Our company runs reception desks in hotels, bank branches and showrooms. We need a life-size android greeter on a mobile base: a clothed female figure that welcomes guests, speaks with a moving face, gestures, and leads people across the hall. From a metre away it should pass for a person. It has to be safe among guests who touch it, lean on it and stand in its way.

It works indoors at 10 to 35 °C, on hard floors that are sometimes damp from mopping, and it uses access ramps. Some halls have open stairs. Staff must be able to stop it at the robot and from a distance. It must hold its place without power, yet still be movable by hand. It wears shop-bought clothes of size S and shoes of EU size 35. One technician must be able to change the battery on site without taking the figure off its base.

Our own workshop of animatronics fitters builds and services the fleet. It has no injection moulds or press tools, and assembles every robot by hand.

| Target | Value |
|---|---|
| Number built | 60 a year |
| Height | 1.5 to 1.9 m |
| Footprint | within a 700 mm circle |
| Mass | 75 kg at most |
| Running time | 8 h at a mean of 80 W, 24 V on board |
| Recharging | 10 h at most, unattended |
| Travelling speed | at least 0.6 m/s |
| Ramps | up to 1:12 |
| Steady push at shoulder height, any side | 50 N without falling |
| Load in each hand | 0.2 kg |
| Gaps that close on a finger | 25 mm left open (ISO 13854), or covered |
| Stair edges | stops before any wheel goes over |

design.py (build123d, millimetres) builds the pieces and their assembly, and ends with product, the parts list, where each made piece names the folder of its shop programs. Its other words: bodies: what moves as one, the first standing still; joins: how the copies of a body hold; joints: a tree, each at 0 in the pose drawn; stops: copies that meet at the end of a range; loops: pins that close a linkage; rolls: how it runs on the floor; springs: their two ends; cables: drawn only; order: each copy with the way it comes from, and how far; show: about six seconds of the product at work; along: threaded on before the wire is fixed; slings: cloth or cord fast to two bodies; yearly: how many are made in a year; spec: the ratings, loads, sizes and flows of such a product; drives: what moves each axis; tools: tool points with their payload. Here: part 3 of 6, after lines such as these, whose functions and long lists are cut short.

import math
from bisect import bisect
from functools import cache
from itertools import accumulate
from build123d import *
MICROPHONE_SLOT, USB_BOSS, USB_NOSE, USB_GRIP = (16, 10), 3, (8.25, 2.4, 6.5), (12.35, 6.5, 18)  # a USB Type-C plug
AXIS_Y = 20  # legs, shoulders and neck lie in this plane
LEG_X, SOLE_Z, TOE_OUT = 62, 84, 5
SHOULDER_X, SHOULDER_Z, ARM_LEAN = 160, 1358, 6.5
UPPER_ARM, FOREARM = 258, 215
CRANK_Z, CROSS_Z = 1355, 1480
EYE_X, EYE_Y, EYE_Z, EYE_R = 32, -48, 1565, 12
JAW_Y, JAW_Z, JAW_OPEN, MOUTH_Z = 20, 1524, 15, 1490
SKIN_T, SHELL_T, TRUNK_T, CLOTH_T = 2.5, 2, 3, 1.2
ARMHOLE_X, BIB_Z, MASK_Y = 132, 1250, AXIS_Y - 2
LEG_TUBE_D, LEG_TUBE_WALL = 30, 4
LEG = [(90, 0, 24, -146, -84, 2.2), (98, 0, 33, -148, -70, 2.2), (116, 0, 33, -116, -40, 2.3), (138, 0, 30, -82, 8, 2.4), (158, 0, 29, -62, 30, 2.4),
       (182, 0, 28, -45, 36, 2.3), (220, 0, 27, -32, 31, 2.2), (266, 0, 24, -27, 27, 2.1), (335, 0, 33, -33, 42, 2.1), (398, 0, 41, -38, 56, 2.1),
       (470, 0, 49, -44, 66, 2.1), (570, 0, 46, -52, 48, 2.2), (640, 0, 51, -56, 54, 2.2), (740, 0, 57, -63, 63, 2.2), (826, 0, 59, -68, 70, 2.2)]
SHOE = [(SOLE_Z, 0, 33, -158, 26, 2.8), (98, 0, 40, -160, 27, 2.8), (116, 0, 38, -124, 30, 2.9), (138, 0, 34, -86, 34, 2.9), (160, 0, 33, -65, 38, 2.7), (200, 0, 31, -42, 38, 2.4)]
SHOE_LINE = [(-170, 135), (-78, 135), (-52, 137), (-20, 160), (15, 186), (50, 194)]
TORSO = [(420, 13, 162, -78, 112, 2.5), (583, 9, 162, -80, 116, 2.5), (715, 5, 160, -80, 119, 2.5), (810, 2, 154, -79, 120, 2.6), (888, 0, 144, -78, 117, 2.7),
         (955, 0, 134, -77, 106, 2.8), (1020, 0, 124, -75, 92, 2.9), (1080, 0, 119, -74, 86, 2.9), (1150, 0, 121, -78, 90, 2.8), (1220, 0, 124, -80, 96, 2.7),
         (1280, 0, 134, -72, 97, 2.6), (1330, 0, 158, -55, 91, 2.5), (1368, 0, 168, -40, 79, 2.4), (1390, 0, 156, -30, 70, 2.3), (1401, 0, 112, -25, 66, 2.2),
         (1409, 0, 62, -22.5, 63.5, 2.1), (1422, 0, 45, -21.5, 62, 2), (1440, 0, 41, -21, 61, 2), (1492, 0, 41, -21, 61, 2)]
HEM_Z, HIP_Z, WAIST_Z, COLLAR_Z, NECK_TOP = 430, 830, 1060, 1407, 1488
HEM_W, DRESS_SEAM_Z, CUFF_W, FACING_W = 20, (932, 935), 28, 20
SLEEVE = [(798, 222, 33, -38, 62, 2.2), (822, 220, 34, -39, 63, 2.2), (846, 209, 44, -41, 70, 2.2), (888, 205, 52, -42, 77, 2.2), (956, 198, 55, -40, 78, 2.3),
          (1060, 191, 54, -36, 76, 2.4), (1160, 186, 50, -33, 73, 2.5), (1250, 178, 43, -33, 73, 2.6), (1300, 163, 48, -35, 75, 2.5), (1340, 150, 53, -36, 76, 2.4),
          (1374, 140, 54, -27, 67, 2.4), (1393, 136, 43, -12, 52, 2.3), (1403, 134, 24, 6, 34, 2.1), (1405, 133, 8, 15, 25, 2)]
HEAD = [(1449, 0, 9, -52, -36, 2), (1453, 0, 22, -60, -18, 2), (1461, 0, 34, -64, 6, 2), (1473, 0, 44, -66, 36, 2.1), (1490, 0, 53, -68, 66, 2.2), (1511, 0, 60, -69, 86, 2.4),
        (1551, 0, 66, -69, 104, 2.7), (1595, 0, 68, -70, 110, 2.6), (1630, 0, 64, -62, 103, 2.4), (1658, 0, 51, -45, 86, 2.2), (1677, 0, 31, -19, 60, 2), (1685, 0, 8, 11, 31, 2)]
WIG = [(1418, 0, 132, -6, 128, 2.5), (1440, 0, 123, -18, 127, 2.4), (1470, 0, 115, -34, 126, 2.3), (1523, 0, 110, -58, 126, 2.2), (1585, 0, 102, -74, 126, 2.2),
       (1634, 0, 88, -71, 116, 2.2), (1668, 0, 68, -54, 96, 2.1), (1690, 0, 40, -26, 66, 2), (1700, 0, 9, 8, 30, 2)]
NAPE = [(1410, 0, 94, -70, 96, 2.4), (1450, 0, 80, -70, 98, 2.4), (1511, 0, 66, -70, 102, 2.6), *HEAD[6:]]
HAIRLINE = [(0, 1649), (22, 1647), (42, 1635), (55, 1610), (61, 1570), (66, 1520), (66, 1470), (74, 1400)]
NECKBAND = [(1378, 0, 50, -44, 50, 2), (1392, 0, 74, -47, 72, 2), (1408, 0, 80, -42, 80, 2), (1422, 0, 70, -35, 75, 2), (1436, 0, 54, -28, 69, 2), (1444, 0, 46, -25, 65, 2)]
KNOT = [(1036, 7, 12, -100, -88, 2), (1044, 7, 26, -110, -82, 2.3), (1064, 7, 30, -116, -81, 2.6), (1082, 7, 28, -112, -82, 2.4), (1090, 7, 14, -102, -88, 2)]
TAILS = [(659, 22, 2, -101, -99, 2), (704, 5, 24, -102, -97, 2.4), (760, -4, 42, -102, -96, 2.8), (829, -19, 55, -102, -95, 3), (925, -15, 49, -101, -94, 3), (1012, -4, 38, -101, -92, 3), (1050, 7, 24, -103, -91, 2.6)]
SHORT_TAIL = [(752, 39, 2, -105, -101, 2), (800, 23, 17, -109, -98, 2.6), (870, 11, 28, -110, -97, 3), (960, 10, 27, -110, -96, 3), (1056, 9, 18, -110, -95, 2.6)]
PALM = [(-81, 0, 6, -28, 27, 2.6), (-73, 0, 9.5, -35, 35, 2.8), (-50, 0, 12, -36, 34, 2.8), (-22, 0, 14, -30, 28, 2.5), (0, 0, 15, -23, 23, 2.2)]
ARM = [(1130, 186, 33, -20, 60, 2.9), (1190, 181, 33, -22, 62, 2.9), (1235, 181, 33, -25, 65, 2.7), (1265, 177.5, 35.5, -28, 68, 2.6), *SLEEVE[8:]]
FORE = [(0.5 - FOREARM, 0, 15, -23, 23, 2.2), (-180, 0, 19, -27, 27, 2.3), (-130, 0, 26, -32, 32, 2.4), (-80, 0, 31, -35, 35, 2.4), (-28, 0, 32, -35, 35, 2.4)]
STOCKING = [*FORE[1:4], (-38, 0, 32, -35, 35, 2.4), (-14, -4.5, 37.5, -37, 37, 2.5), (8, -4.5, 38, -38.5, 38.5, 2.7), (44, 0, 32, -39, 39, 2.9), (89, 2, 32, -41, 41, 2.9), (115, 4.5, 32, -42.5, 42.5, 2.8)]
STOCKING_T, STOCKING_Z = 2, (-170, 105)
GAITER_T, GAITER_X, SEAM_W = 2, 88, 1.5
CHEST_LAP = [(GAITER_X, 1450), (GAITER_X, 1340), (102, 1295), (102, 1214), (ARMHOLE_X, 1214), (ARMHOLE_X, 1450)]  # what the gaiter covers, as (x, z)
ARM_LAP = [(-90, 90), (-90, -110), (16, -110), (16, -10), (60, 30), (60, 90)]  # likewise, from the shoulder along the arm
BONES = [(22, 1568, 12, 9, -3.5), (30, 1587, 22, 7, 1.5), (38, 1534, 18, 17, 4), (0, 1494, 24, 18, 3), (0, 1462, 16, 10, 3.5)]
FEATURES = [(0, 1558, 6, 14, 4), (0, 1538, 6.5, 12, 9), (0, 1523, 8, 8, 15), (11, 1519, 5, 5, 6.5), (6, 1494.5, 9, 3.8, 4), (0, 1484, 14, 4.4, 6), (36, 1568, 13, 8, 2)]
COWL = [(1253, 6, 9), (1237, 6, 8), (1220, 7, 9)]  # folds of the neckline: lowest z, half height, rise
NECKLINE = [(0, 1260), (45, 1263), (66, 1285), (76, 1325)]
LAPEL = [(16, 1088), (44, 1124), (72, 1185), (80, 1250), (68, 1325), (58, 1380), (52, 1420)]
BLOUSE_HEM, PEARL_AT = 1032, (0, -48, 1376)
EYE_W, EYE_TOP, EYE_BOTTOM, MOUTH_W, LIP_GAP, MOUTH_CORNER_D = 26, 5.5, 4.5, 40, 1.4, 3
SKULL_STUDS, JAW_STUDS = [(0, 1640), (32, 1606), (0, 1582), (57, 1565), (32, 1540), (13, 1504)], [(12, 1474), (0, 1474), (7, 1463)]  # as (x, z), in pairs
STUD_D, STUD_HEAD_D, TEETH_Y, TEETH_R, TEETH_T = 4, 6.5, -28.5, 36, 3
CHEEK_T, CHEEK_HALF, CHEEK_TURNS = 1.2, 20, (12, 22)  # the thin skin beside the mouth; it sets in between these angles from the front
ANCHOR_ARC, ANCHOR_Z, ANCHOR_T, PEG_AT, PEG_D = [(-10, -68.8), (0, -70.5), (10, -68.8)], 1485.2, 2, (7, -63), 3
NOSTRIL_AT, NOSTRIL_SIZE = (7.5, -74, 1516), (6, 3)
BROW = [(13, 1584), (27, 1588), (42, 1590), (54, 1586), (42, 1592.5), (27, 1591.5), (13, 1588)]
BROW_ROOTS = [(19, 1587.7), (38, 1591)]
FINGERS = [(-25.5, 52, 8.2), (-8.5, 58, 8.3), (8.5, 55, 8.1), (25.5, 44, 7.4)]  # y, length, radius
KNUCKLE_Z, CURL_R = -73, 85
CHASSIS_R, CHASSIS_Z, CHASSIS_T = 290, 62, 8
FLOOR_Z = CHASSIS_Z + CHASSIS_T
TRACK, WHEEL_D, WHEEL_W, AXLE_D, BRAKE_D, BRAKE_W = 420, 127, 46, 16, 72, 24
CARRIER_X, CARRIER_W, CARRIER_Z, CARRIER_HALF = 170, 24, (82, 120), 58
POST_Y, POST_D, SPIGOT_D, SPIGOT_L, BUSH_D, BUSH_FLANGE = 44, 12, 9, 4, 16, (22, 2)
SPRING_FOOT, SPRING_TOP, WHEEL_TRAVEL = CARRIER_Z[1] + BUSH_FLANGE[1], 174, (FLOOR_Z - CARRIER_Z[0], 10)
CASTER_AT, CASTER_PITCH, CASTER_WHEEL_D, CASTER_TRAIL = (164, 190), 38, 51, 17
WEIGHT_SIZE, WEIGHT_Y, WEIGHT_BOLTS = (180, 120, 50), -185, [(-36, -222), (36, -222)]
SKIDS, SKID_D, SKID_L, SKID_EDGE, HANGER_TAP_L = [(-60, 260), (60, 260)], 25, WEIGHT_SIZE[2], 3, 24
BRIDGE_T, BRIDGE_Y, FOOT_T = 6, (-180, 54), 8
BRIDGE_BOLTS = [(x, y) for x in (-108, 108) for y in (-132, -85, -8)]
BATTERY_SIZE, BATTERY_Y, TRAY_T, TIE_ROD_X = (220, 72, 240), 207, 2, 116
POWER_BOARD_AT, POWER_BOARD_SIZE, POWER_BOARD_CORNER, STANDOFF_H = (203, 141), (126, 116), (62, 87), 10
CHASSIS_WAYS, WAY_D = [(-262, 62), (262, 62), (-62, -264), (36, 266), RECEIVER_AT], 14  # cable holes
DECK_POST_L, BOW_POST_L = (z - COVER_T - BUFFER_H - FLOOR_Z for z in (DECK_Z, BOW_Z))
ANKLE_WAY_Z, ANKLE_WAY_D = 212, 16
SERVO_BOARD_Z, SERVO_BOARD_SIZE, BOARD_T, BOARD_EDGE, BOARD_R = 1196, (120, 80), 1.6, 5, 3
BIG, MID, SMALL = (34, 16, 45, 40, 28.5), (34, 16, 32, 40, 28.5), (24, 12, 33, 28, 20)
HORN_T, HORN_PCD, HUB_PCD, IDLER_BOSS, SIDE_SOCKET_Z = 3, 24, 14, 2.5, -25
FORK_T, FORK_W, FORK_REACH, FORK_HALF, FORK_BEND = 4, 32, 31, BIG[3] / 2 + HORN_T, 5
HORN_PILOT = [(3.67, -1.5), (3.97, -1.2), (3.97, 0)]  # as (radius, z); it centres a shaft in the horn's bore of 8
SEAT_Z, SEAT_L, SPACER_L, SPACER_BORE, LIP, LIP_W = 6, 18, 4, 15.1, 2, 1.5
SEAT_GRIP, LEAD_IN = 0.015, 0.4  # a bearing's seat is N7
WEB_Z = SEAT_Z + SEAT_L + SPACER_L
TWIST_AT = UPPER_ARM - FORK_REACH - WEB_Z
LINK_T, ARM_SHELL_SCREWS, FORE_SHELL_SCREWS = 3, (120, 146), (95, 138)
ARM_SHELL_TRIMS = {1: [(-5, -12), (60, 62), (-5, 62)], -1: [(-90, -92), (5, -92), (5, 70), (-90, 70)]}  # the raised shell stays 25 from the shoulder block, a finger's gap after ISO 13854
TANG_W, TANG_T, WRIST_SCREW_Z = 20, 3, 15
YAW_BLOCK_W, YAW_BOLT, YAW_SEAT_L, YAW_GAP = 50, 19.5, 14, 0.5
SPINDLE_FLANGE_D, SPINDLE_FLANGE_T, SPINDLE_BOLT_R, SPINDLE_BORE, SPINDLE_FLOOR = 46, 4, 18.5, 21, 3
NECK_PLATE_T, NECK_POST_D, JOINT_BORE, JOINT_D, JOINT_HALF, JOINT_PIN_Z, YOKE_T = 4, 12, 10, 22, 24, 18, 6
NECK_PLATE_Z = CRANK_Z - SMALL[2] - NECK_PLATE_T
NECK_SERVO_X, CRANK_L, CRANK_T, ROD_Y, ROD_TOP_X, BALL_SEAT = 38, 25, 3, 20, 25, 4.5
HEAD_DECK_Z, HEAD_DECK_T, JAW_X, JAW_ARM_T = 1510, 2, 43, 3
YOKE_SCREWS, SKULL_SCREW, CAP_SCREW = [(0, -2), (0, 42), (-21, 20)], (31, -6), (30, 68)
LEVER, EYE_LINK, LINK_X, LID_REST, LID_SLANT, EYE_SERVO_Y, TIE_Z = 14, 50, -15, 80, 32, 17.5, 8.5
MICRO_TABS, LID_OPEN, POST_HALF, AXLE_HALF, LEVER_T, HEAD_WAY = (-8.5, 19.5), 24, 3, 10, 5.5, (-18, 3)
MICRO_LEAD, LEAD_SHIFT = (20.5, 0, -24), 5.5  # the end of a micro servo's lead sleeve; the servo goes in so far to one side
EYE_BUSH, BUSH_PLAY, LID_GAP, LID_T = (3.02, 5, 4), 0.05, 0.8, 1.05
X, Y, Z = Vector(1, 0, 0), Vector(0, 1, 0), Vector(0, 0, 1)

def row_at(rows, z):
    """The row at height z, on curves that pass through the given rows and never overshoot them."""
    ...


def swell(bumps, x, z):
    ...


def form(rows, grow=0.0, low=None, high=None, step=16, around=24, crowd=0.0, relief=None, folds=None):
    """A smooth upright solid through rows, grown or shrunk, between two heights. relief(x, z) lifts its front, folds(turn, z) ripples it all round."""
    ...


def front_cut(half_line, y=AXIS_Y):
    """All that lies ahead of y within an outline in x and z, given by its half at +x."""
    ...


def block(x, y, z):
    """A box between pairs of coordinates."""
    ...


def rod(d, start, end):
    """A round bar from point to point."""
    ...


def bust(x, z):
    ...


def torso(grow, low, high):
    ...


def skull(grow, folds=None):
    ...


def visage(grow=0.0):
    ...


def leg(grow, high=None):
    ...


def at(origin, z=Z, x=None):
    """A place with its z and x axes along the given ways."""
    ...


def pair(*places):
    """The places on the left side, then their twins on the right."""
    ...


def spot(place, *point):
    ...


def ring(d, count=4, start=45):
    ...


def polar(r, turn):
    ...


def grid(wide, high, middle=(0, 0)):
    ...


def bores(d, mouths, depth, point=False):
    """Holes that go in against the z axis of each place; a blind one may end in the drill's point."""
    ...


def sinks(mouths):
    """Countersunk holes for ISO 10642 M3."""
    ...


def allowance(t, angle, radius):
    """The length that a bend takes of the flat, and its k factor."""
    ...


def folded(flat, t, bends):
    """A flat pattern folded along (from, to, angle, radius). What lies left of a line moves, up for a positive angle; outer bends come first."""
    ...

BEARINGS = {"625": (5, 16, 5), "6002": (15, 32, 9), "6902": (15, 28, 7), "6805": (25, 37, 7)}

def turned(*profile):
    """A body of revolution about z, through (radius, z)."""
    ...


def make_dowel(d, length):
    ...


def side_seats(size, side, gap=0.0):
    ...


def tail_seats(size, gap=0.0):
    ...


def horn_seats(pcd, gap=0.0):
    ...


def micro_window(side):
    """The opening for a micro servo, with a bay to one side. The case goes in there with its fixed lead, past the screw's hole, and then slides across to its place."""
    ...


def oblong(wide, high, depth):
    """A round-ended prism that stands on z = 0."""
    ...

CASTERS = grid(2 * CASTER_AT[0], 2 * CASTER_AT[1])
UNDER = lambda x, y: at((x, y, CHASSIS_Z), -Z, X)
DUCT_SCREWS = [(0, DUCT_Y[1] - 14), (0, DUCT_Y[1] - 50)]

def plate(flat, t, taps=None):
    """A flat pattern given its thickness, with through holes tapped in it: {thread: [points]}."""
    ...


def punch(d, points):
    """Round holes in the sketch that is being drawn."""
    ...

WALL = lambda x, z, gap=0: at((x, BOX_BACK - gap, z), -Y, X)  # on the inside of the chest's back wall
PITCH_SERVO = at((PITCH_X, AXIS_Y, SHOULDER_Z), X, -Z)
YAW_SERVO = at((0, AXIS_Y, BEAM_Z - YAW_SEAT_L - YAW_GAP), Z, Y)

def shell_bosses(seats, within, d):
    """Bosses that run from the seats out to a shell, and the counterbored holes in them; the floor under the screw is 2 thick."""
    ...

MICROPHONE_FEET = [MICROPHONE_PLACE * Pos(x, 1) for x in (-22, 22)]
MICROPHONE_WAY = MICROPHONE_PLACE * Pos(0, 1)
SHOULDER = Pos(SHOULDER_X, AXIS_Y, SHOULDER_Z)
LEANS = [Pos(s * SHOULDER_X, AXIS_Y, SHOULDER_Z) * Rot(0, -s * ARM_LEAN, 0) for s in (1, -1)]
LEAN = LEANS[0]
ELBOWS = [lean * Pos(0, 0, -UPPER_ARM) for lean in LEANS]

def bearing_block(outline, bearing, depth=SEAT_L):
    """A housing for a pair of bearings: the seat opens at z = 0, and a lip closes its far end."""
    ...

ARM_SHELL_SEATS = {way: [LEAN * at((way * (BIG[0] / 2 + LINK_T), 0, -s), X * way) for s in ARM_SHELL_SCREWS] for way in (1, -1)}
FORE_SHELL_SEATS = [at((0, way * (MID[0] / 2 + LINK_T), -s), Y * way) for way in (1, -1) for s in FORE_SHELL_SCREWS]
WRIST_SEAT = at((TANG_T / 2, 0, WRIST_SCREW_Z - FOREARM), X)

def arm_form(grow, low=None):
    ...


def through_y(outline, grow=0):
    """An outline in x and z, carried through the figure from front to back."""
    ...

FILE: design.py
def upper_arm_shell(way):
    """The outer half, which rounds the shoulder, or the inner half; drawn about the shoulder's middle. The gaiter lies flush in a rebate along their upper edges."""
    bosses, holes = shell_bosses(ARM_SHELL_SEATS[way], arm_form(-0.8), 3)
    rebate = LEAN * through_y(ARM_LAP) - arm_form(-GAITER_T)
    hollow = arm_form(-SHELL_T) - (LEAN * through_y(ARM_LAP, SHELL_T) - arm_form(-GAITER_T - SHELL_T))
    with BuildPart() as shell:
        add(arm_form(0, ARM[0][0] + 8))
        for room in (rebate, hollow, LEAN * block((way * 0.15, -way * 90), (-80, 80), (-250, 70)), LEAN * through_y(ARM_SHELL_TRIMS[way])):
            add(room, mode=Mode.SUBTRACT)
        add(bosses)
        add(holes, mode=Mode.SUBTRACT)
    with BuildPart() as placed:
        add(SHOULDER.inverse() * shell.part)
    return placed.part


def make_upper_arm_outer():
    return upper_arm_shell(1)


def make_upper_arm_inner():
    return upper_arm_shell(-1)


def make_forearm_shell():
    """Drawn from the elbow's axis. One screw clamps the tang of the hand in the plugged wrist."""
    bosses, holes = shell_bosses(FORE_SHELL_SEATS, form(FORE, -0.8), 3)
    with BuildPart() as shell:
        add(form(FORE))
        add(form(FORE, -SHELL_T, 30 - FOREARM, FORE[-1][0] + 2), mode=Mode.SUBTRACT)
        with BuildSketch(Plane.YZ):
            Polygon((-45, -72), (8, -20), (-45, -20), align=None)
        extrude(amount=50, both=True, mode=Mode.SUBTRACT)
        add(bosses)
        add([*holes, block((-TANG_T / 2, TANG_T / 2 + 0.5), (-TANG_W / 2 - 0.3, TANG_W / 2 + 0.3), (-FOREARM - 1, 35 - FOREARM))], mode=Mode.SUBTRACT)
        add(WRIST_SEAT * turned((0, -12), (1.2, -12), (1.2, 0), (3.2, 0), (3.2, 25), (0, 25)), mode=Mode.SUBTRACT)
    return shell.part


# The armature's flat has x across the hand and y toward the fingertips, from the wrist.
CURL_ANGLE = 20
CURL_LINE = -KNUCKLE_Z + allowance(TANG_T, CURL_ANGLE, CURL_R - TANG_T / 2)[0] / 2
ARMATURE_BENDS = [((-40, CURL_LINE), (40, CURL_LINE), CURL_ANGLE, CURL_R - TANG_T / 2)]
ARMATURE_PLACE = at((TANG_T / 2, 0, 0), -X, Y)


def hand_armature_flat():
    with BuildSketch() as flat:
        half = [(TANG_W / 2, -WRIST_SCREW_Z - 9), (TANG_W / 2, 16), (27.5, 52), (27.5, 64)]
        Polygon(*half, *[(-x, y) for x, y in half[::-1]], align=None)
        for y, _, _ in FINGERS:
            with Locations((y, 60)):
                Rectangle(4, 47, align=(Align.CENTER, Align.MIN))
        add(punch(3.2, [(0, -WRIST_SCREW_Z)]) + punch(12, [(0, 45)]), mode=Mode.SUBTRACT)
    return flat.sketch


def make_hand_armature():
    """It is cast into the hand. The tang bears 5.8 N m; the narrow fingers keep the curl they are given."""
    with BuildPart() as armature:
        add(folded(hand_armature_flat(), TANG_T, ARMATURE_BENDS))
    return armature.part


# ---------------------------------------------------------------- neck and head

CRANK_Y = AXIS_Y + ROD_Y - CRANK_L
NECK_SERVO = at((NECK_SERVO_X, CRANK_Y, CRANK_Z), X, -Z)
NECK_SERVO_FEET = [(p.position.X, p.position.Y - AXIS_Y) for p in pair(*(NECK_SERVO * seat for seat in tail_seats(SMALL)[1:3]))]
SPINDLE_TOP = NECK_PLATE_Z - YAW_SERVO.position.Z
SPINDLE_BOLTS = [polar(SPINDLE_BOLT_R, turn) for turn in (-90, 55, 125)]
JAW_SERVO = at((JAW_X, JAW_Y, JAW_Z), X, Y)
JAW_SERVO_SEATS = [JAW_SERVO * seat for seat in side_seats(SMALL, -1, HEAD_DECK_T)[1:3]]
DECK_TOP = HEAD_DECK_Z + HEAD_DECK_T
SKULL_SCREWS, CAP_SCREWS = ([(x, y), (-x, y)] for x, y in (SKULL_SCREW, CAP_SCREW))
EYES = Pos(0, EYE_Y, EYE_Z)
PITCH_AT, LID_AT = (EYE_LINK, 0), polar(EYE_LINK, LID_SLANT)
FACE_SERVOS = [EYES * at((LINK_X, *p), -X, Y) for p in (PITCH_AT, LID_AT)]
EYE_SERVO = EYES * Pos(0, EYE_SERVO_Y, TIE_Z)


def yaw_block_outline():
    with BuildSketch() as outline:
        RectangleRounded(YAW_BLOCK_W, YAW_BLOCK_W, 5)
    return outline.sketch


def make_yaw_block():
    with BuildPart() as housing:
        add(bearing_block(yaw_block_outline(), "6805", YAW_SEAT_L))
        with GridLocations(2 * YAW_BOLT, 2 * YAW_BOLT, 2, 2):
            Hole(2)
    return housing.part


def spindle_profile():
    """Pilot, journal, collar and flange, as (radius, z) from the horn's face."""
    journal, collar, flange = BEARINGS["6805"][0] / 2, YAW_SEAT_L + YAW_GAP, SPINDLE_TOP - SPINDLE_FLANGE_T
    return [*HORN_PILOT, (journal - 0.5, 0), (journal, 0.5), (journal, collar), (14, collar), (14, flange), (SPINDLE_FLANGE_D / 2, flange), (SPINDLE_FLANGE_D / 2, SPINDLE_TOP)]


def make_yaw_spindle():
    with BuildPart() as spindle:
        add(turned((0, HORN_PILOT[0][1]), *spindle_profile(), (SPINDLE_BORE / 2, SPINDLE_TOP), (SPINDLE_BORE / 2, SPINDLE_FLOOR), (0, SPINDLE_FLOOR)))
        add(bores(3.4, horn_seats(HUB_PCD, SPINDLE_FLOOR), SPINDLE_FLOOR) + bores(3, [Pos(*p, SPINDLE_TOP) for p in SPINDLE_BOLTS], SPINDLE_FLANGE_T), mode=Mode.SUBTRACT)
    return spindle.part


def neck_plate_flat():
    with BuildSketch() as flat:
        Circle(SPINDLE_FLANGE_D / 2 + 1)
        with Locations((0, CRANK_Y - AXIS_Y)):
            RectangleRounded(2 * (NECK_SERVO_X - HORN_T), SMALL[0] + 2, 4)
        add(punch(NECK_POST_D + 0.2, [(0, 0)]) + punch(3.4, SPINDLE_BOLTS), mode=Mode.SUBTRACT)
    return flat.sketch


def make_neck_plate():
    with BuildPart() as sheet:
        extrude(neck_plate_flat(), NECK_PLATE_T)
        add(sinks([at((*p, 0), -Z) for p in NECK_SERVO_FEET]), mode=Mode.SUBTRACT)
    return sheet.part


POST_SHOULDER, POST_PIN_Z = (CROSS_Z - z - NECK_PLATE_Z for z in (JOINT_HALF, JOINT_PIN_Z))
POST_L, POST_END_R = POST_SHOULDER + 11.5, JOINT_BORE / 2 - 0.015
POST_END = [(POST_END_R - LEAD_IN, POST_L), (POST_END_R, POST_L - LEAD_IN), (POST_END_R, POST_SHOULDER), (NECK_POST_D / 2, POST_SHOULDER)]


def make_neck_post():
    """Bright bar, h9. It stands through the neck plate and is welded from below, inside the spindle's bore."""
    with BuildPart() as post:
        add(turned((0, POST_L), *POST_END, (NECK_POST_D / 2, -NECK_PLATE_T), (0, -NECK_PLATE_T)))
        add(rod(4, (-8, 0, POST_PIN_Z), (8, 0, POST_PIN_Z)), mode=Mode.SUBTRACT)
    return post.part


def neck_crank_flat():
    with BuildSketch() as flat:
        Circle(11)
        with Locations((CRANK_L / 2, 0)):
            SlotCenterToCenter(CRANK_L, 9)
        add(punch(3.4, ring(HUB_PCD)), mode=Mode.SUBTRACT)
    return flat.sketch


def make_neck_crank():
    return plate(neck_crank_flat(), CRANK_T, {3: [(CRANK_L, 0)]})


def make_head_yoke():
    """A socket for the universal joint and two arms for the rods; drawn about the cross."""
    top = HEAD_DECK_Z - CROSS_Z
    with BuildPart() as yoke:
        add(rod(JOINT_D + 8, (0, 0, 12), (0, 0, top)))
        with BuildSketch(Plane.XY.offset(top)):
            for x, y in YOKE_SCREWS:
                SlotCenterPoint((x / 2, (y - AXIS_Y) / 2), (x, y - AXIS_Y), 11)
        extrude(amount=-YOKE_T)
        add(block((-ROD_TOP_X + BALL_SEAT, ROD_TOP_X - BALL_SEAT), (9, 15), (13, 22)))
        for s in (1, -1):
            with BuildSketch(Plane.YZ.offset(s * (ROD_TOP_X - BALL_SEAT))):
                SlotCenterPoint(((ROD_Y + 12.5) / 2, 8.5), (ROD_Y, 0), 9)
            extrude(amount=-s * 10)
        add(rod(JOINT_D + 0.2, (0, 0, 0), (0, 0, JOINT_HALF)), mode=Mode.SUBTRACT)
        add([rod(4.1, (0, -16, JOINT_PIN_Z), (0, 16, JOINT_PIN_Z)), rod(2.4, (-30, ROD_Y, 0), (30, ROD_Y, 0))], mode=Mode.SUBTRACT)
        add(bores(3.2, [Pos(x, y - AXIS_Y, top) for x, y in YOKE_SCREWS], YOKE_T + 0.5), mode=Mode.SUBTRACT)
    return yoke.part


def head_deck_flat():
    side = [(20, -55), (JAW_X - 2, -36), (JAW_X - 2, 62), (32, 76)]
    with BuildSketch() as flat:
        Polygon(*side, *[(-x, y) for x, y in side[::-1]], align=None)
        fillet(flat.vertices(), 5)
        add(punch(3.4, [*YOKE_SCREWS, *((p.position.X, p.position.Y) for p in JAW_SERVO_SEATS), *SKULL_SCREWS, *CAP_SCREWS]), mode=Mode.SUBTRACT)
        add(punch(WAY_D, [HEAD_WAY]), mode=Mode.SUBTRACT)
    return flat.sketch


def make_head_deck():
    return plate(head_deck_flat(), HEAD_DECK_T)


def make_eye_frame():
    """Carries the eyes' axle, two face servos and the jaw's idle pivot."""
    tabs = FACE_SERVOS[0].position.X + 13
    with BuildPart() as frame:
        add(block((-6, 6), (EYE_Y - 4, 48), (DECK_TOP, DECK_TOP + 9)))
        add(block((1 - JAW_X, 0), (JAW_Y - 6, JAW_Y + 6), (DECK_TOP, DECK_TOP + 9)))
        with BuildSketch(Plane.YZ.offset(0.3 - JAW_X)):
            with Locations((JAW_Y, JAW_Z)):
                Circle(6)
                Rectangle(12, JAW_Z - DECK_TOP, align=(Align.CENTER, Align.MAX))
        extrude(amount=9)
        with BuildSketch(Plane.YZ):
            with Locations((EYE_Y, EYE_Z)):
                Circle(4)
                Rectangle(8, EYE_Z - DECK_TOP, align=(Align.CENTER, Align.MAX))
        extrude(amount=POST_HALF, both=True)
        with BuildSketch(Plane.YZ.offset(tabs)):
            Polygon(*[(EYE_Y + y, EYE_Z + z) for y, z in ((39, DECK_TOP - EYE_Z), (84, DECK_TOP - EYE_Z), (78, 0), (70, 42), (31.5, 42), (31.5, 21), (39, 17))], align=None)
        extrude(amount=7)
        for servo, side in zip(FACE_SERVOS, (1, -1)):
            add([*(servo * room for room in micro_window(side)), *bores(1.8, [servo * Pos(x, 0) for x in MICRO_TABS], 22)], mode=Mode.SUBTRACT)
        add(bores(2.4, [at((*p, DECK_TOP), -Z) for p in YOKE_SCREWS], 9) + bores(2.4, [at((-JAW_X, JAW_Y, JAW_Z), -X)], 8), mode=Mode.SUBTRACT)
        add(rod(3.1, (-6, EYE_Y, EYE_Z), (6, EYE_Y, EYE_Z)), mode=Mode.SUBTRACT)
    return frame.part


def make_eye_carrier():
    """Tips about the line through both eyes, which is its x axis. The servo that turns them sinks into it from above. Its two bushes are bonded in on a mandrel, so that they lie in line."""
    front, back = EYE_SERVO_Y - 8.5, EYE_SERVO_Y + 9.5
    with BuildPart() as carrier:
        with BuildSketch():
            with Locations((0, back)):
                RectangleRounded(2 * EYE_X + 6, 14, 3, align=(Align.CENTER, Align.MAX))
            with Locations((EYE_X, 8), (-EYE_X, 8)):
                SlotCenterToCenter(16, 6, rotation=90)
            add(punch(2.3, [(EYE_X, 0), (-EYE_X, 0)]), mode=Mode.SUBTRACT)
        extrude(amount=2, both=True)
        add([block((LINK_X, 23.4), (front, back), (-8.5, 2)), block((LINK_X, 26), (EYE_SERVO_Y, back + LEAD_SHIFT), (-8.5, 2)), *bores(6, [Pos(x, EYE_SERVO_Y) for x in MICRO_TABS], 11.5)])
        tabs = block((-10.8, 21.8), (EYE_SERVO_Y - 6.3, EYE_SERVO_Y + LEAD_SHIFT + 6.3), (TIE_Z - 13, 3))
        add([*(Pos(0, EYE_SERVO_Y, TIE_Z) * room for room in micro_window(1)), tabs, *bores(1.8, [Pos(x, EYE_SERVO_Y) for x in MICRO_TABS], 12)], mode=Mode.SUBTRACT)
        for s in (1, -1):
            with BuildSketch(Plane.YZ.offset(s * (POST_HALF + 0.25))):
                Circle(4.5)
                Rectangle(front + 1, 4, align=(Align.MIN, Align.CENTER))
                Circle(EYE_BUSH[1] / 2 + 0.04, mode=Mode.SUBTRACT)
            extrude(amount=s * (EYE_BUSH[2] - 0.5))
        with BuildSketch(Plane.YZ.offset(LINK_X)):
            Polygon((front + 1, -4), (-1.5, 2 - LEVER), (2, -2 - LEVER), (front + 4, -8), align=None)
            with Locations((0, -LEVER)):
                Circle(3)
                Circle(0.8, mode=Mode.SUBTRACT)
        extrude(amount=LEVER_T)
    return carrier.part


def make_eyeball():
    """Slotted at the back for the carrier's finger, with a lever for the tie bar."""
    with BuildPart() as eye:
        Sphere(EYE_R, rotation=(0, 0, 90))
        add(block((-15, 15), (6, 15), (-15, 15)), mode=Mode.SUBTRACT)
        with BuildSketch():
            Circle(3.5)
            Polygon((2.9, -2), (12, 11), (-12, 11), (-2.9, -2), align=None)
        extrude(amount=2.25, both=True, mode=Mode.SUBTRACT)
        with BuildSketch(Plane.XY.offset(TIE_Z)):
            SlotCenterPoint((0, (LEVER + 5) / 2), (0, LEVER), 5.4)
            add(punch(1.6, [(0, LEVER)]), mode=Mode.SUBTRACT)
        extrude(amount=-LEVER_T)
        add([rod(2.1, (0, 0, -10), (0, 0, 13)), rod(12.5, (0, -9, 0), (0, -14, 0))], mode=Mode.SUBTRACT)
    return eye.part


LID_SLOTS = [at((s * (AXLE_HALF - 0.4), 0, 0), Vector(0, -1, -1), X) for s in (1, -1)]
LID_KEEPERS = [slot * Pos(0, -EYE_BUSH[1] / 2 - 1.1, 4.1) for slot in LID_SLOTS]


def make_eyelids():
    """Both upper lids on one bridge; drawn open, about the line through the eyes. Two forks drop over their bushes on the axle, and a screw wedges each bush in its seat."""
    seat, end = EYE_BUSH[1] / 2, POST_HALF + 2 * (BUSH_PLAY + EYE_BUSH[2])
    with BuildPart() as lids:
        globe = lambda s, r: at(X * s * EYE_X, Y, -Z) * Solid.make_sphere(r)
        add([globe(s, EYE_R + LID_GAP + LID_T) for s in (1, -1)])
        with BuildSketch(Plane.YZ):
            Polygon((0, -0.5), polar(30, LID_REST), polar(30, 180 - LID_OPEN), align=None)
        extrude(amount=50, both=True, mode=Mode.INTERSECT)
        for s in (1, -1):
            add([rod(6, (s * AXLE_HALF, 0, 0), (s * (EYE_X - EYE_R + 1), 0, 0)), LID_SLOTS[s < 0] * block((-2.3, 2.3), (-5.9, 4.1), (-5.8, 4.1))])
            add(globe(s, EYE_R + LID_GAP), mode=Mode.SUBTRACT)
            with BuildSketch(Plane.YZ.offset(s * -LINK_X)):
                SlotCenterPoint(polar(LEVER / 2, LID_REST), polar(LEVER, LID_REST), 5.4)
            extrude(amount=-s * 3.5)
        add(rod(5, (LINK_X + 1, *polar(LEVER, LID_REST)), (-LINK_X - 1, *polar(LEVER, LID_REST))))
        slots = [slot * block((-3 * s, s * end - slot.position.X), (-7, 0), (-seat, seat)) for slot, s in zip(LID_SLOTS, (1, -1))]
        add([rod(2 * seat, (-end, 0, 0), (end, 0, 0)), *slots, *bores(1.8, LID_KEEPERS, 11), *bores(1.6, [at((LINK_X, *polar(LEVER, LID_REST)), -X)], LEVER_T + 1)], mode=Mode.SUBTRACT)
    return lids.part


TIE_HOLES = [(-EYE_X, LEVER), (0, EYE_SERVO_Y + LEVER), (EYE_X, LEVER)]


def make_tie_bar():
    with BuildPart() as bar:
        with BuildSketch():
            for x, y in TIE_HOLES[::2]:
                SlotCenterPoint((x / 2, (y + TIE_HOLES[1][1]) / 2), (x, y), 6)
            add(punch(3.2, TIE_HOLES), mode=Mode.SUBTRACT)
        extrude(amount=2)
    return bar.part


def make_face_link():
    with BuildPart() as link:
        with BuildSketch():
            SlotCenterPoint((EYE_LINK / 2, 0), (0, 0), 3.4)
            add(punch(6, [(0, 0), (EYE_LINK, 0)]))
            add(punch(3.2, [(0, 0), (EYE_LINK, 0)]), mode=Mode.SUBTRACT)
        extrude(amount=2)
    return link.part


def on_face(x, z, bumps=BONES):
    """The point of the head's front at x and z."""
    _, _, half, front, back, n = row_at(HEAD, z)
    return Vector(x, (front + back) / 2 - (back - front) / 2 * (1 - abs(x / half) ** n) ** (1 / n) - swell(bumps, x, z), z)


def stud_places(points):
    """On the face, with z pointing square into the head."""
    inward = lambda x, z: (on_face(x, z + 1) - on_face(x, z - 1)).cross(on_face(x + 1, z) - on_face(x - 1, z))
    return [at(on_face(s * x, z), inward(s * x, z)) for x, z in points for s in ((1, -1) if x else (1,))]


def stud_holes(points):
    return [place * Solid.make_cylinder(STUD_D / 2 + 0.05, 8) for place in stud_places(points)]


def skin_studs():
    """Mushroom studs on the inside of the face, which button through skull and jaw."""
    r, neck = STUD_D / 2, SKIN_T + SHELL_T + 0.3
    return [place * turned((0, 1), (r, 1), (r, neck), (STUD_HEAD_D / 2, neck), (STUD_HEAD_D / 2, neck + 0.6), (r - 0.5, neck + 2.6), (0, neck + 2.6)) for place in stud_places(SKULL_STUDS + JAW_STUDS)]


def teeth(radius, crowns, gum, back):
    """Six teeth on an arc, between two heights from the mouth, on a gum that lies against the inside of the shell."""
    with BuildPart() as row:
        with BuildSketch(Plane((0, TEETH_Y, MOUTH_Z + crowns[0]))):
            with PolarLocations(radius - TEETH_T / 2, 6, -115, 50, endpoint=True):
                RectangleRounded(TEETH_T, radius * 0.15, 1)
        extrude(amount=crowns[1] - crowns[0])
        add(block((-20, 20), (-80, back), [MOUTH_Z + z for z in gum]) & skull(-SKIN_T - SHELL_T))
    return row.part


def make_upper_teeth():
    return teeth(TEETH_R, (-1.2, 6), (5, 9), -48)


def make_lower_teeth():
    """They close behind the upper ones; their gum is the floor of the mouth."""
    return teeth(TEETH_R - TEETH_T - 1, (-8, 1), (-10.5, -6.5), -46)


ANCHOR_PEGS = pair(at((*PEG_AT, ANCHOR_Z), Y, X))


def make_lip_anchor():
    """A bow that is cast into the lower lip. Its two pegs place it in the mould, and are then bonded into the jaw."""
    with BuildPart() as anchor:
        with BuildSketch(Plane.XY.offset(ANCHOR_Z)):
            SlotArc(Edge.make_three_point_arc(*ANCHOR_ARC), ANCHOR_T)
        extrude(amount=PEG_D / 2 + 0.1, both=True)
        add([peg * Pos(0, 0, -7) * make_dowel(PEG_D, 7) for peg in ANCHOR_PEGS])
    return anchor.part


def make_jaw():
    """The chin cup and its two arms: the left one takes the servo's horn. The cup clears the throat, shut or open."""
    throat = lambda play: rod(2 * (TORSO[-1][2] + SKIN_T + play), (0, AXIS_Y, 1420), (0, AXIS_Y, 1520))
    with BuildPart() as jaw:
        add(skull(-SKIN_T))
        add(skull(-SKIN_T - SHELL_T), mode=Mode.SUBTRACT)
        add(block((-70, 70), (-90, -12), (1440, MOUTH_Z - 1.5)), mode=Mode.INTERSECT)
        add(throat(7), mode=Mode.SUBTRACT)
        add(throat(3).rotate(Axis(JAW_SERVO.position, X), -JAW_OPEN), mode=Mode.SUBTRACT)
        for s in (1, -1):
            with BuildPart(mode=Mode.PRIVATE) as arm:
                with BuildSketch(Plane.YZ.offset(s * JAW_X)):
                    SlotCenterPoint(((JAW_Y - 17) / 2, (JAW_Z + 1485) / 2), (JAW_Y, JAW_Z), 11)
                    with Locations((JAW_Y, JAW_Z)):
                        Circle(10.5)
                extrude(amount=s * JAW_ARM_T)
                add(block((s * JAW_X, s * 60), (-21, -13), (1482, MOUTH_Z - 2)))
                add(skull(-SKIN_T - 0.8), mode=Mode.INTERSECT)
            add(arm.part)
        add(bores(3.3, [JAW_SERVO * seat for seat in horn_seats(HUB_PCD, JAW_ARM_T)], 4) + bores(4.25, [at((-JAW_X - JAW_ARM_T, JAW_Y, JAW_Z), -X)], 4), mode=Mode.SUBTRACT)
        add(stud_holes(JAW_STUDS) + bores(PEG_D + 0.2, ANCHOR_PEGS[:1], 7), mode=Mode.SUBTRACT)
        add(ANCHOR_PEGS[1] * oblong(PEG_D + 1, PEG_D + 0.2, -7), mode=Mode.SUBTRACT)  # a slot takes up the scatter of the pegs' distance
    return jaw.part

def make_skull_front():
    with BuildPart() as shell:
        add(skull(-SKIN_T))
        add(skull(-SKIN_T - SHELL_T), mode=Mode.SUBTRACT)
        add(block((-90, 90), (-90, AXIS_Y - 0.15), (MOUTH_Z + 4, 1700)), mode=Mode.INTERSECT)
        for x, y in SKULL_SCREWS:
            add(block((math.copysign(abs(x) - 5, x), math.copysign(70, x)), (y - 8, y + 4), (DECK_TOP, DECK_TOP + 9)) & skull(-SKIN_T - 0.8))
        add(bores(2.4, [at((*p, DECK_TOP), -Z) for p in SKULL_SCREWS], 9), mode=Mode.SUBTRACT)
        add([rod(2 * EYE_R + 7, (s * EYE_X, EYE_Y + 4, EYE_Z), (s * EYE_X, -90, EYE_Z)) for s in (1, -1)] + stud_holes(SKULL_STUDS), mode=Mode.SUBTRACT)
    return shell.part


def make_skull_cap():
    """It lies flush with the face skin, and takes the wig's tape."""
    with BuildPart() as shell:
        add(skull(0))
        add(skull(-SHELL_T), mode=Mode.SUBTRACT)
        add(block((-90, 90), (AXIS_Y + 0.15, 130), (HEAD_DECK_Z - 4, 1700)), mode=Mode.INTERSECT)
        for s in (1, -1):
            add(block((s * (CAP_SCREW[0] - 5), s * (CAP_SCREW[0] + 5)), (CAP_SCREW[1] - 5, 110), (DECK_TOP, DECK_TOP + 9)) & skull(-0.8))
        add(bores(2.4, [at((*p, DECK_TOP), -Z) for p in CAP_SCREWS], 9), mode=Mode.SUBTRACT)
    return shell.part


# ---------------------------------------------------------------- skins and clothes


def ankle_way():
    """The slot at the back of the ankle through which the cables enter."""
    with BuildPart() as way:
        with BuildSketch(Plane.XZ.offset(-8)):
            with Locations((0, ANKLE_WAY_Z - 8)):
                SlotOverall(38, ANKLE_WAY_D + 3, rotation=90)
        extrude(amount=-40)
    return way.part


def leg_bore():
    return rod(LEG_TUBE_D, (0, 0, 100), (0, 0, LEG[-1][0] + 30))


def make_leg_skin():
    """About the leg tube's axis."""
    with BuildPart() as skin:
        add(leg(0))
        for room in (leg(-SKIN_T, LEG[-1][0] + 2), leg_bore(), ankle_way()):
            add(room, mode=Mode.SUBTRACT)
    return skin.part


def leg_foam(side):
    """One of the two halves that pad a leg tube."""
    with BuildPart() as foam:
        add(leg(-SKIN_T, LEG[-1][0] + 2))
        add(block((side * 0.2, side * 80), (-170, 90), (80, LEG[-1][0])), mode=Mode.INTERSECT)
        add([leg_bore(), ankle_way()], mode=Mode.SUBTRACT)
    return foam.part


def make_leg_foam_left():
    return leg_foam(1)


def make_leg_foam_right():
    return leg_foam(-1)


def make_shoe():
    """A silver pump; the leg tube runs through its block heel."""
    with BuildPart() as shoe:
        add(form(SHOE, step=12, around=28))
        with BuildSketch(Plane.YZ):
            with BuildLine():
                line = Spline(*SHOE_LINE)
                Polyline(line @ 1, (50, 220), (-170, 220), line @ 0)
            make_face()
            with BuildLine():
                arch = Spline((-76, SOLE_Z - 1), (-48, 98), (-22, 119))
                Polyline(arch @ 1, (-21, SOLE_Z - 1), arch @ 0)
            make_face()
        extrude(amount=60, both=True, mode=Mode.SUBTRACT)
        add(leg(0), mode=Mode.SUBTRACT)
        add(Pos(0, 0, SOLE_Z - 1) * turned((0, 0), (20, 0), (LEG_TUBE_D / 2 + 0.2, 6), (LEG_TUBE_D / 2 + 0.2, 90), (0, 90)), mode=Mode.SUBTRACT)
    return shoe.part


def armholes():
    return [block((s * ARMHOLE_X, s * 250), (-150, 150), (1240, 1450)) for s in (1, -1)]


def bib():
    """The outside of the chest skin, with holes for the microphone bar."""
    with BuildPart() as body:
        add(torso(SKIN_T, BIB_Z, NECK_TOP))
        with BuildSketch(Plane.XY.offset(BIB_Z - 10)):
            with Locations((0, -35)):
                RectangleRounded(2 * GAITER_X - 2, 220, 30)
        extrude(amount=260, mode=Mode.INTERSECT)
        add(bores(7.4, MICROPHONE_FEET, 30) + [MICROPHONE_WAY * oblong(*MICROPHONE_SLOT, -30)], mode=Mode.SUBTRACT)
    return body.part


def make_chest_skin():
    """Neck and bib in one; its edges lie under the clothes."""
    with BuildPart() as skin:
        add(bib())
        add(torso(0, BIB_Z - 4, NECK_TOP + 3), mode=Mode.SUBTRACT)
    return skin.part


def make_dress():
    """A satin slip dress with a cowl neck; the skirt hangs in shallow folds from its seam, and ends in a hem."""
    cowl = lambda x, z: bust(x, z) + sum(rise * math.exp(-(((z - low - x * x / 130) / high) ** 2) - (x / 52) ** 4) for low, high, rise in COWL)
    drape = lambda turn, z: max(0, min(1, (HIP_Z - z) / 300)) * (2 * math.sin(9 * turn + z / 150) + math.sin(14 * turn))
    with BuildPart() as dress:
        add(form(TORSO, SKIN_T + CLOTH_T, HEM_Z, 1320, step=5, around=56, crowd=0.25, relief=cowl, folds=drape))
        for low, high in ((HEM_Z - 1, HEM_Z + HEM_W), DRESS_SEAM_Z):
            add(form(TORSO, SKIN_T + 2 * CLOTH_T, low, high, around=56, crowd=0.25, folds=drape))
        add(form(TORSO, SKIN_T, HEM_Z - 4, 1324, step=14, around=56, crowd=0.25, relief=bust, folds=drape), mode=Mode.SUBTRACT)
        add([front_cut(NECKLINE), *armholes()], mode=Mode.SUBTRACT)
    return dress.part


def bodice(grow, low, high, gathered):
    """The blouse hangs loose at the sides, and its front is gathered toward the knot."""
    loose = lambda turn, z: max(0, ARMHOLE_X - 6 - row_at(TORSO, min(z, SHOULDER_Z))[2]) * math.sin(turn) ** 4
    gather = lambda x, z: bust(x, z) + gathered * max(0, min(1, (1380 - z) / 120)) * (4 + 3.5 * math.sin(22 * math.atan2(abs(x), z - 980)))
    return form(TORSO, grow, low, high, step=10, around=72 if gathered else 40, crowd=0.35 if gathered else 0.25, relief=gather, folds=loose)


@cache
def bodice_outside():
    return bodice(SKIN_T + 2 * CLOTH_T + 0.3, BLOUSE_HEM, COLLAR_Z + 4, True)


def make_blouse():
    """A facing runs along both edges of its open front."""
    with BuildPart() as blouse:
        add(bodice_outside())
        add(bodice(SKIN_T + 3 * CLOTH_T + 0.6, KNOT[-1][0] + 2, NECKBAND[0][0] - 2, True) & front_cut([(x + FACING_W, z) for x, z in LAPEL]))
        add(bodice(SKIN_T + CLOTH_T, BLOUSE_HEM - 4, COLLAR_Z + 8, False), mode=Mode.SUBTRACT)
        add([front_cut(LAPEL), *armholes()], mode=Mode.SUBTRACT)
    return blouse.part


def make_blouse_knot():
    """The knot and its two tails, which lie on each other."""
    with BuildPart() as knot:
        add(form(KNOT, step=6, around=32, relief=lambda x, z: 2 * math.cos((x - z / 4) / 4)))
        add(form(TAILS, step=22, around=36, relief=lambda x, z: min(1, (z - TAILS[0][0]) / 150) * (2.5 + 2.5 * math.sin(6 * (x - row_at(TAILS, z)[1]) / row_at(TAILS, z)[2]))))
        add(form(SHORT_TAIL, step=22))
        add(bodice_outside(), mode=Mode.SUBTRACT)
    return knot.part


def make_sleeve(side):
    """A bishop sleeve with a cuff. It hangs over the hand from an elastic at the wrist."""
    rows = [(z, side * x, *rest) for z, x, *rest in SLEEVE]
    gather = lambda turn, z: max(0, min(1, (1300 - z) / 300)) * (1.6 * math.sin(8 * side * turn + z / 90) - 1)
    elbow = ELBOWS[side < 0]
    with BuildPart() as sleeve:
        add(form(rows, step=18, around=40, folds=gather))
        add(form(rows, 2 * CLOTH_T, SLEEVE[0][0] - 1, SLEEVE[0][0] + CUFF_W))
        room = form(rows, -CLOTH_T, SLEEVE[0][0] - 2, step=18, around=40, folds=gather)
        add(room - (elbow * block((-90, 90), (-90, 90), (4 - FOREARM, 7 - FOREARM)) - elbow * form(FORE)), mode=Mode.SUBTRACT)
        add(block((0, side * (ARMHOLE_X + SEAM_W)), (-150, 150), (1200, 1450)), mode=Mode.SUBTRACT)
    return sleeve.part


def make_left_sleeve():
    return make_sleeve(1)


def make_right_sleeve():
    return make_sleeve(-1)


def make_arm_stocking():
    """Foam-backed stretch cloth, drawn from the elbow's axis. It closes the arm over the elbow, and keeps fingers and chiffon out of the fork."""
    with BuildPart() as stocking:
        add(form(STOCKING, STOCKING_T, *STOCKING_Z, step=10))
        add(form(STOCKING, step=10), mode=Mode.SUBTRACT)
    return stocking.part


@cache
def make_left_gaiter():
    """Foam-backed stretch cloth. It closes the shoulder from the chest to the upper arm, and keeps fingers and chiffon out of the fork. Its slack is left out."""
    trunk, limb = through_y(CHEST_LAP), LEAN * through_y(ARM_LAP) - block((0, ARMHOLE_X + SEAM_W), (-200, 200), (1200, 1500))
    outside, inside = ([torso(grow, WAIST_Z, COLLAR_Z + 4) & trunk, arm_form(grow - GAITER_T) & limb] for grow in (GAITER_T, 0))
    ends = lambda halves: [Pos(-step, 0) * half.faces().filter_by(Plane.YZ).sort_by(lambda f: abs(f.center().X - ARMHOLE_X))[0] for half, step in zip(halves, (0, SEAM_W))]
    (chest_rim, arm_rim), (chest_bore, arm_bore) = ends(outside), ends(inside)
    with BuildPart() as gaiter:
        add([Solid.extrude(seam, X * SEAM_W) for seam in (chest_rim + arm_rim - (chest_bore & arm_bore)).faces()])
        add([half - room for half, room in zip(outside, inside)])
    return gaiter.part


def make_right_gaiter():
    with BuildPart() as gaiter:
        add(mirror(make_left_gaiter(), Plane.YZ, mode=Mode.PRIVATE))
    return gaiter.part


def make_neckband():
    """A twisted scarf, crossed at the throat; it hides the root of the neck."""
    with BuildPart() as band:
        add(form(NECKBAND, step=5, around=36, folds=lambda turn, z: 1.6 * math.sin(z / 3.5 + 4 * math.cos(turn))))
        add(torso(SKIN_T, 1370, 1450), mode=Mode.SUBTRACT)
        add(torso(SKIN_T + 2 * CLOTH_T + 0.3, 1366, COLLAR_Z + 4) - front_cut([(x - 1, z) for x, z in LAPEL]), mode=Mode.SUBTRACT)
        with BuildSketch(Plane.XZ.offset(-AXIS_Y)):
            Polygon((0, 1399), (50, 1446), (-50, 1446), align=None)
        extrude(amount=100, mode=Mode.SUBTRACT)
        add(Pos(PEARL_AT) * Solid.make_sphere(6), mode=Mode.SUBTRACT)
    return band.part


def eye_openings():
    with BuildSketch(Plane.XZ.offset(2 - EYE_Y)) as lids:
        for s in (1, -1):
            inner, outer = (s * (EYE_X - EYE_W / 2), EYE_Z - 1.5), (s * (EYE_X + EYE_W / 2), EYE_Z + 1)
            with BuildLine():
                ThreePointArc(inner, (s * EYE_X, EYE_Z + EYE_TOP), outer)
                ThreePointArc(inner, (s * EYE_X, EYE_Z - EYE_BOTTOM), outer)
            make_face()
    return [Solid.extrude(f, (0, -40, 0)) for f in lids.sketch.faces()]


def eye_sockets():
    return [Pos(s * EYE_X, EYE_Y, EYE_Z) * Rot(0, 0, 90) * Solid.make_sphere(EYE_R + LID_GAP + LID_T + 0.45) for s in (1, -1)]


def mouth():
    """The slit ends in round corners, which do not tear."""
    with BuildSketch(Plane.XZ.offset(40)) as lips:
        with Locations((0, MOUTH_Z)):
            Rectangle(MOUTH_W - MOUTH_CORNER_D, LIP_GAP)
            with GridLocations(MOUTH_W - MOUTH_CORNER_D, 0, 2, 1):
                Circle(MOUTH_CORNER_D / 2)
    return Solid.extrude(lips.sketch.face(), Y * -60)


def neck_room():
    return rod(2 * (TORSO[-1][2] + SKIN_T + 2), (0, AXIS_Y, 1440), (0, AXIS_Y, NECK_TOP + 16))


def brow_roots(side):
    """The knots of a brow, which are drawn through the skin and widen behind it."""
    return [at(on_face(side * x, z, BONES + FEATURES) - Y * 0.5, Y) * Solid.make_cone(0.6, 2.4, 5) for x, z in BROW_ROOTS]


def nostrils():
    return [place * oblong(*NOSTRIL_SIZE, 20) for place in pair(at(NOSTRIL_AT, -Y, X))]


def cheek(turn, z):
    """How much is taken off the inside of the skin, from the corners of the mouth backward."""
    aside = (abs(math.degrees(turn) - 180) - CHEEK_TURNS[0]) / (CHEEK_TURNS[1] - CHEEK_TURNS[0])
    return (SKIN_T - CHEEK_T) * max(0, min(1, aside)) * math.exp(-(((z - MOUTH_Z) / CHEEK_HALF) ** 4))


def face_room():
    """The inside of the face skin."""
    return skull(-SKIN_T, cheek) - skin_studs()


def make_face_skin():
    """A mask of platinum silicone, Shore 10A, that ends under the wig. Studs hold brow, eyes and upper lip to the skull. The jaw draws the lower lip by its cast-in
    anchor, and the chin by five studs; the thin cheeks take the stretch, which asks about 0.5 N m of the open jaw."""
    with BuildPart() as skin:
        add(visage())
        for room in (face_room(), block((-100, 100), (MASK_Y, 200), (1400, 1750)), neck_room(), eye_openings(), eye_sockets(), mouth(), nostrils(), make_lip_anchor(), brow_roots(1) + brow_roots(-1)):
            add(room, mode=Mode.SUBTRACT)
    return skin.part


def make_eyebrow(side):
    """Hair on lace, laid on the skin."""
    with BuildPart() as brow:
        with BuildSketch(Plane.XZ.offset(20)):
            with BuildLine():
                Spline(*[(side * x, z) for x, z in BROW[:4]])
                Spline(*[(side * x, z) for x, z in BROW[3:]])
                Line(*[(side * x, z) for x, z in (BROW[0], BROW[-1])])
            make_face()
        extrude(amount=70)
        add(Pos(0, -1, 0) * visage(), mode=Mode.INTERSECT)
        add(visage(), mode=Mode.SUBTRACT)
        add(brow_roots(side))
        add(skull(-SKIN_T), mode=Mode.SUBTRACT)
    return brow.part


def make_left_eyebrow():
    return make_eyebrow(1)


def make_right_eyebrow():
    return make_eyebrow(-1)


def make_wig():
    """Long hair, parted in the middle."""
    strands = lambda turn, z: max(0, min(1, (1700 - z) / 120)) * (1.3 * math.cos(19 * turn + math.sin(z / 45)) + 0.8 * math.cos(7 * turn))
    parting = lambda x, z: -4 * math.exp(-((x / 5) ** 2)) * max(0, min(1, (1698 - z) / 20))
    with BuildPart() as wig:
        add(form(WIG, step=14, around=76, crowd=0.1, relief=parting, folds=strands))
        add(form(NAPE, step=10, around=36, crowd=0.4, relief=lambda x, z: swell(BONES, x, z)), mode=Mode.SUBTRACT)
        add(front_cut(HAIRLINE, 4), mode=Mode.SUBTRACT)
    return wig.part


def curl(along):
    """The point in x and z so far along a finger from its knuckle."""
    return -CURL_R * (1 - math.cos(along / CURL_R)), KNUCKLE_Z - CURL_R * math.sin(along / CURL_R)


def digit(stations):
    """A finger or thumb through (middle, direction, radius)."""
    return Solid.make_loft([Wire.make_circle(r, Plane(at, x_dir=Vector(0, 1, 0).cross(Vector(way)), z_dir=way)) for at, way, r in stations])


@cache
def hand():
    """The left hand about its wrist: palm toward -x, thumb forward."""
    taper = [(-0.2, 0.8), (0, 1), (0.22, 0.98), (0.44, 0.94), (0.66, 0.87), (0.84, 0.8), (0.95, 0.62), (1, 0.25)]
    with BuildPart() as body:
        add(form(PALM, step=10, around=20))
        for y, length, r in FINGERS:
            add(digit([((curl(t * length)[0], y, curl(t * length)[1]), (-math.sin(t * length / CURL_R), 0, -math.cos(t * length / CURL_R)), r * f) for t, f in taper]))
        add(digit([((0, y, z), (0, -0.3, -1), r) for y, z, r in ((-14, -12, 8), (-26, -28, 11), (-37, -45, 10), (-43, -62, 8.6), (-45, -75, 7.4), (-45.5, -81, 5), (-45.6, -83, 2))]))
    return body.part


def make_left_hand():
    with BuildPart() as skin:
        add(hand())
        add(ARMATURE_PLACE * make_hand_armature(), mode=Mode.SUBTRACT)
    return skin.part


def make_right_hand():
    with BuildPart() as skin:
        add(mirror(make_left_hand(), Plane.YZ, mode=Mode.PRIVATE))
    return skin.part


# ---------------------------------------------------------------- where each copy stands

on_posts = lambda z: pair(*(Pos(CARRIER_X, s * POST_Y, z) for s in (1, -1)))
on_upper_plates = lambda holes: [lean * at((way * (BIG[0] / 2 + LINK_T), y, -s), X * way) for lean in LEANS for way in (1, -1) for s, y in holes]
WHEEL = at((TRACK / 2, 0, WHEEL_D / 2), X, -Z)
BATTERY, PLUG_PLATE_TOP = Pos(0, BATTERY_Y, FLOOR_Z + TRAY_T), FLOOR_Z + DECK_POST_L + TRAY_T
POWER_BOARD, SERVO_BOARD = Pos(*POWER_BOARD_AT, FLOOR_Z + STANDOFF_H), WALL(0, SERVO_BOARD_Z, STANDOFF_H)
LEGS = [Pos(s * LEG_X, AXIS_Y, 0) for s in (1, -1)]
TURNED_LEGS = [leg_at * Rot(0, 0, s * TOE_OUT) for leg_at, s in zip(LEGS, (1, -1))]
PITCH_SHAFT, TWIST_SHAFT = at(PITCH_SERVO.position, X, -Y), LEAN * at((0, 0, -TWIST_AT), -Z, X)
PITCH_BEARINGS = [PITCH_SHAFT * Pos(0, 0, SEAT_Z + z) for z in (0, 9)]
TWIST_BEARINGS = [TWIST_SHAFT * Pos(0, 0, SEAT_Z + z) for z in (0, 7 + SPACER_L)]
FORKS = [shaft * Pos(0, 0, WEB_Z) for shaft in (PITCH_SHAFT, TWIST_SHAFT)]
FORK_HORNS = [fork * at((FORK_HALF, 0, FORK_REACH), X, Z) for fork in FORKS]
IDLERS = [fork * at((-FORK_HALF, 0, FORK_REACH), -X, Z) for fork in FORKS]
ROLL_SERVO, TWIST_SERVO = LEAN * at((0, -FORK_HALF, 0), -Y, -Z), LEAN * at((0, 0, -TWIST_AT), -Z, Y)
WRISTS = [elbow * Pos(0, 0, -FOREARM) for elbow in ELBOWS]
SPINDLE, NECK_PLATE, CROSS = Pos(YAW_SERVO.position), Pos(0, AXIS_Y, NECK_PLATE_Z), Vector(0, AXIS_Y, CROSS_Z)
YAW_BEARINGS = [SPINDLE * Pos(0, 0, YAW_GAP + z) for z in (0, 7)]
ROD_FOOT, ROD_TOP = Vector(NECK_SERVO_X - BALL_SEAT, AXIS_Y + ROD_Y, CRANK_Z), CROSS + Vector(ROD_TOP_X, ROD_Y, 0)
ROD_WAY = (ROD_TOP - ROD_FOOT).normalized()
EYEBALLS = [EYES * Pos(s * EYE_X, 0, 0) for s in (1, -1)]
LEVERS = [Vector(0, 0, -LEVER), Vector(0, *polar(LEVER, LID_REST))]
LINK_PINS = [(spot(EYES, LINK_X, 0, 0) + lever, servo.position + lever) for lever, servo in zip(LEVERS, FACE_SERVOS)]
MICRO_SERVOS = [EYE_SERVO, *FACE_SERVOS]
MICRO_ARMS = [EYE_SERVO * Rot(0, 0, 90), *(at(servo.position, -X, lever) for lever, servo in zip(LEVERS, FACE_SERVOS))]

PLACES = {
    # Base
    "Chassis": [Pos(0, 0, CHASSIS_Z)],
    "Chassis grommet": [Pos(*p, CHASSIS_Z) for p in CHASSIS_WAYS],
    "Foot bridge": [Pos(0, 0, FLOOR_Z)],
    "Bridge bolt, thread lock": [UNDER(*p) for p in BRIDGE_BOLTS],
    "Cable duct": [Pos(0, 0, FLOOR_Z + BRIDGE_T)],
    "Duct screw": [UNDER(*p) * Pos(0, 0, -CHASSIS_T) for p in DUCT_SCREWS],
    "Caster plate": [Pos(*p, CHASSIS_Z) for p in CASTERS],
    "Caster fork": [Pos(*p, CHASSIS_Z) for p in CASTERS],
    "Caster wheel": [at((x, y + CASTER_TRAIL, CASTER_WHEEL_D / 2), X) for x, y in CASTERS],
    "Caster screw, thread lock": [UNDER(*p) * Pos(0, 0, 3) for c in CASTERS for p in grid(CASTER_PITCH, CASTER_PITCH, c)],
    "Counterweight": [Pos(0, WEIGHT_Y, CHASSIS_Z)],
    "Weight bolt, thread lock": [Pos(*p, FLOOR_Z) for p in WEIGHT_BOLTS],
    "Stern skid": [Pos(*p, CHASSIS_Z) for p in SKIDS],
    "Skid bolt, thread lock": [Pos(*p, FLOOR_Z) for p in SKIDS],
    "Wheel carrier": pair(at((CARRIER_X - CARRIER_W / 2, 0, WHEEL_D / 2), X, Y))[:1] + [at((CARRIER_W / 2 - CARRIER_X, 0, WHEEL_D / 2), -X, -Y)],
    "Carrier bush": on_posts(CARRIER_Z[0]),
    "Wheel post": on_posts(FLOOR_Z),
    "Wheel spring": on_posts(SPRING_FOOT),
    "Post screw, thread lock": pair(*(UNDER(CARRIER_X, s * POST_Y) for s in (1, -1))),
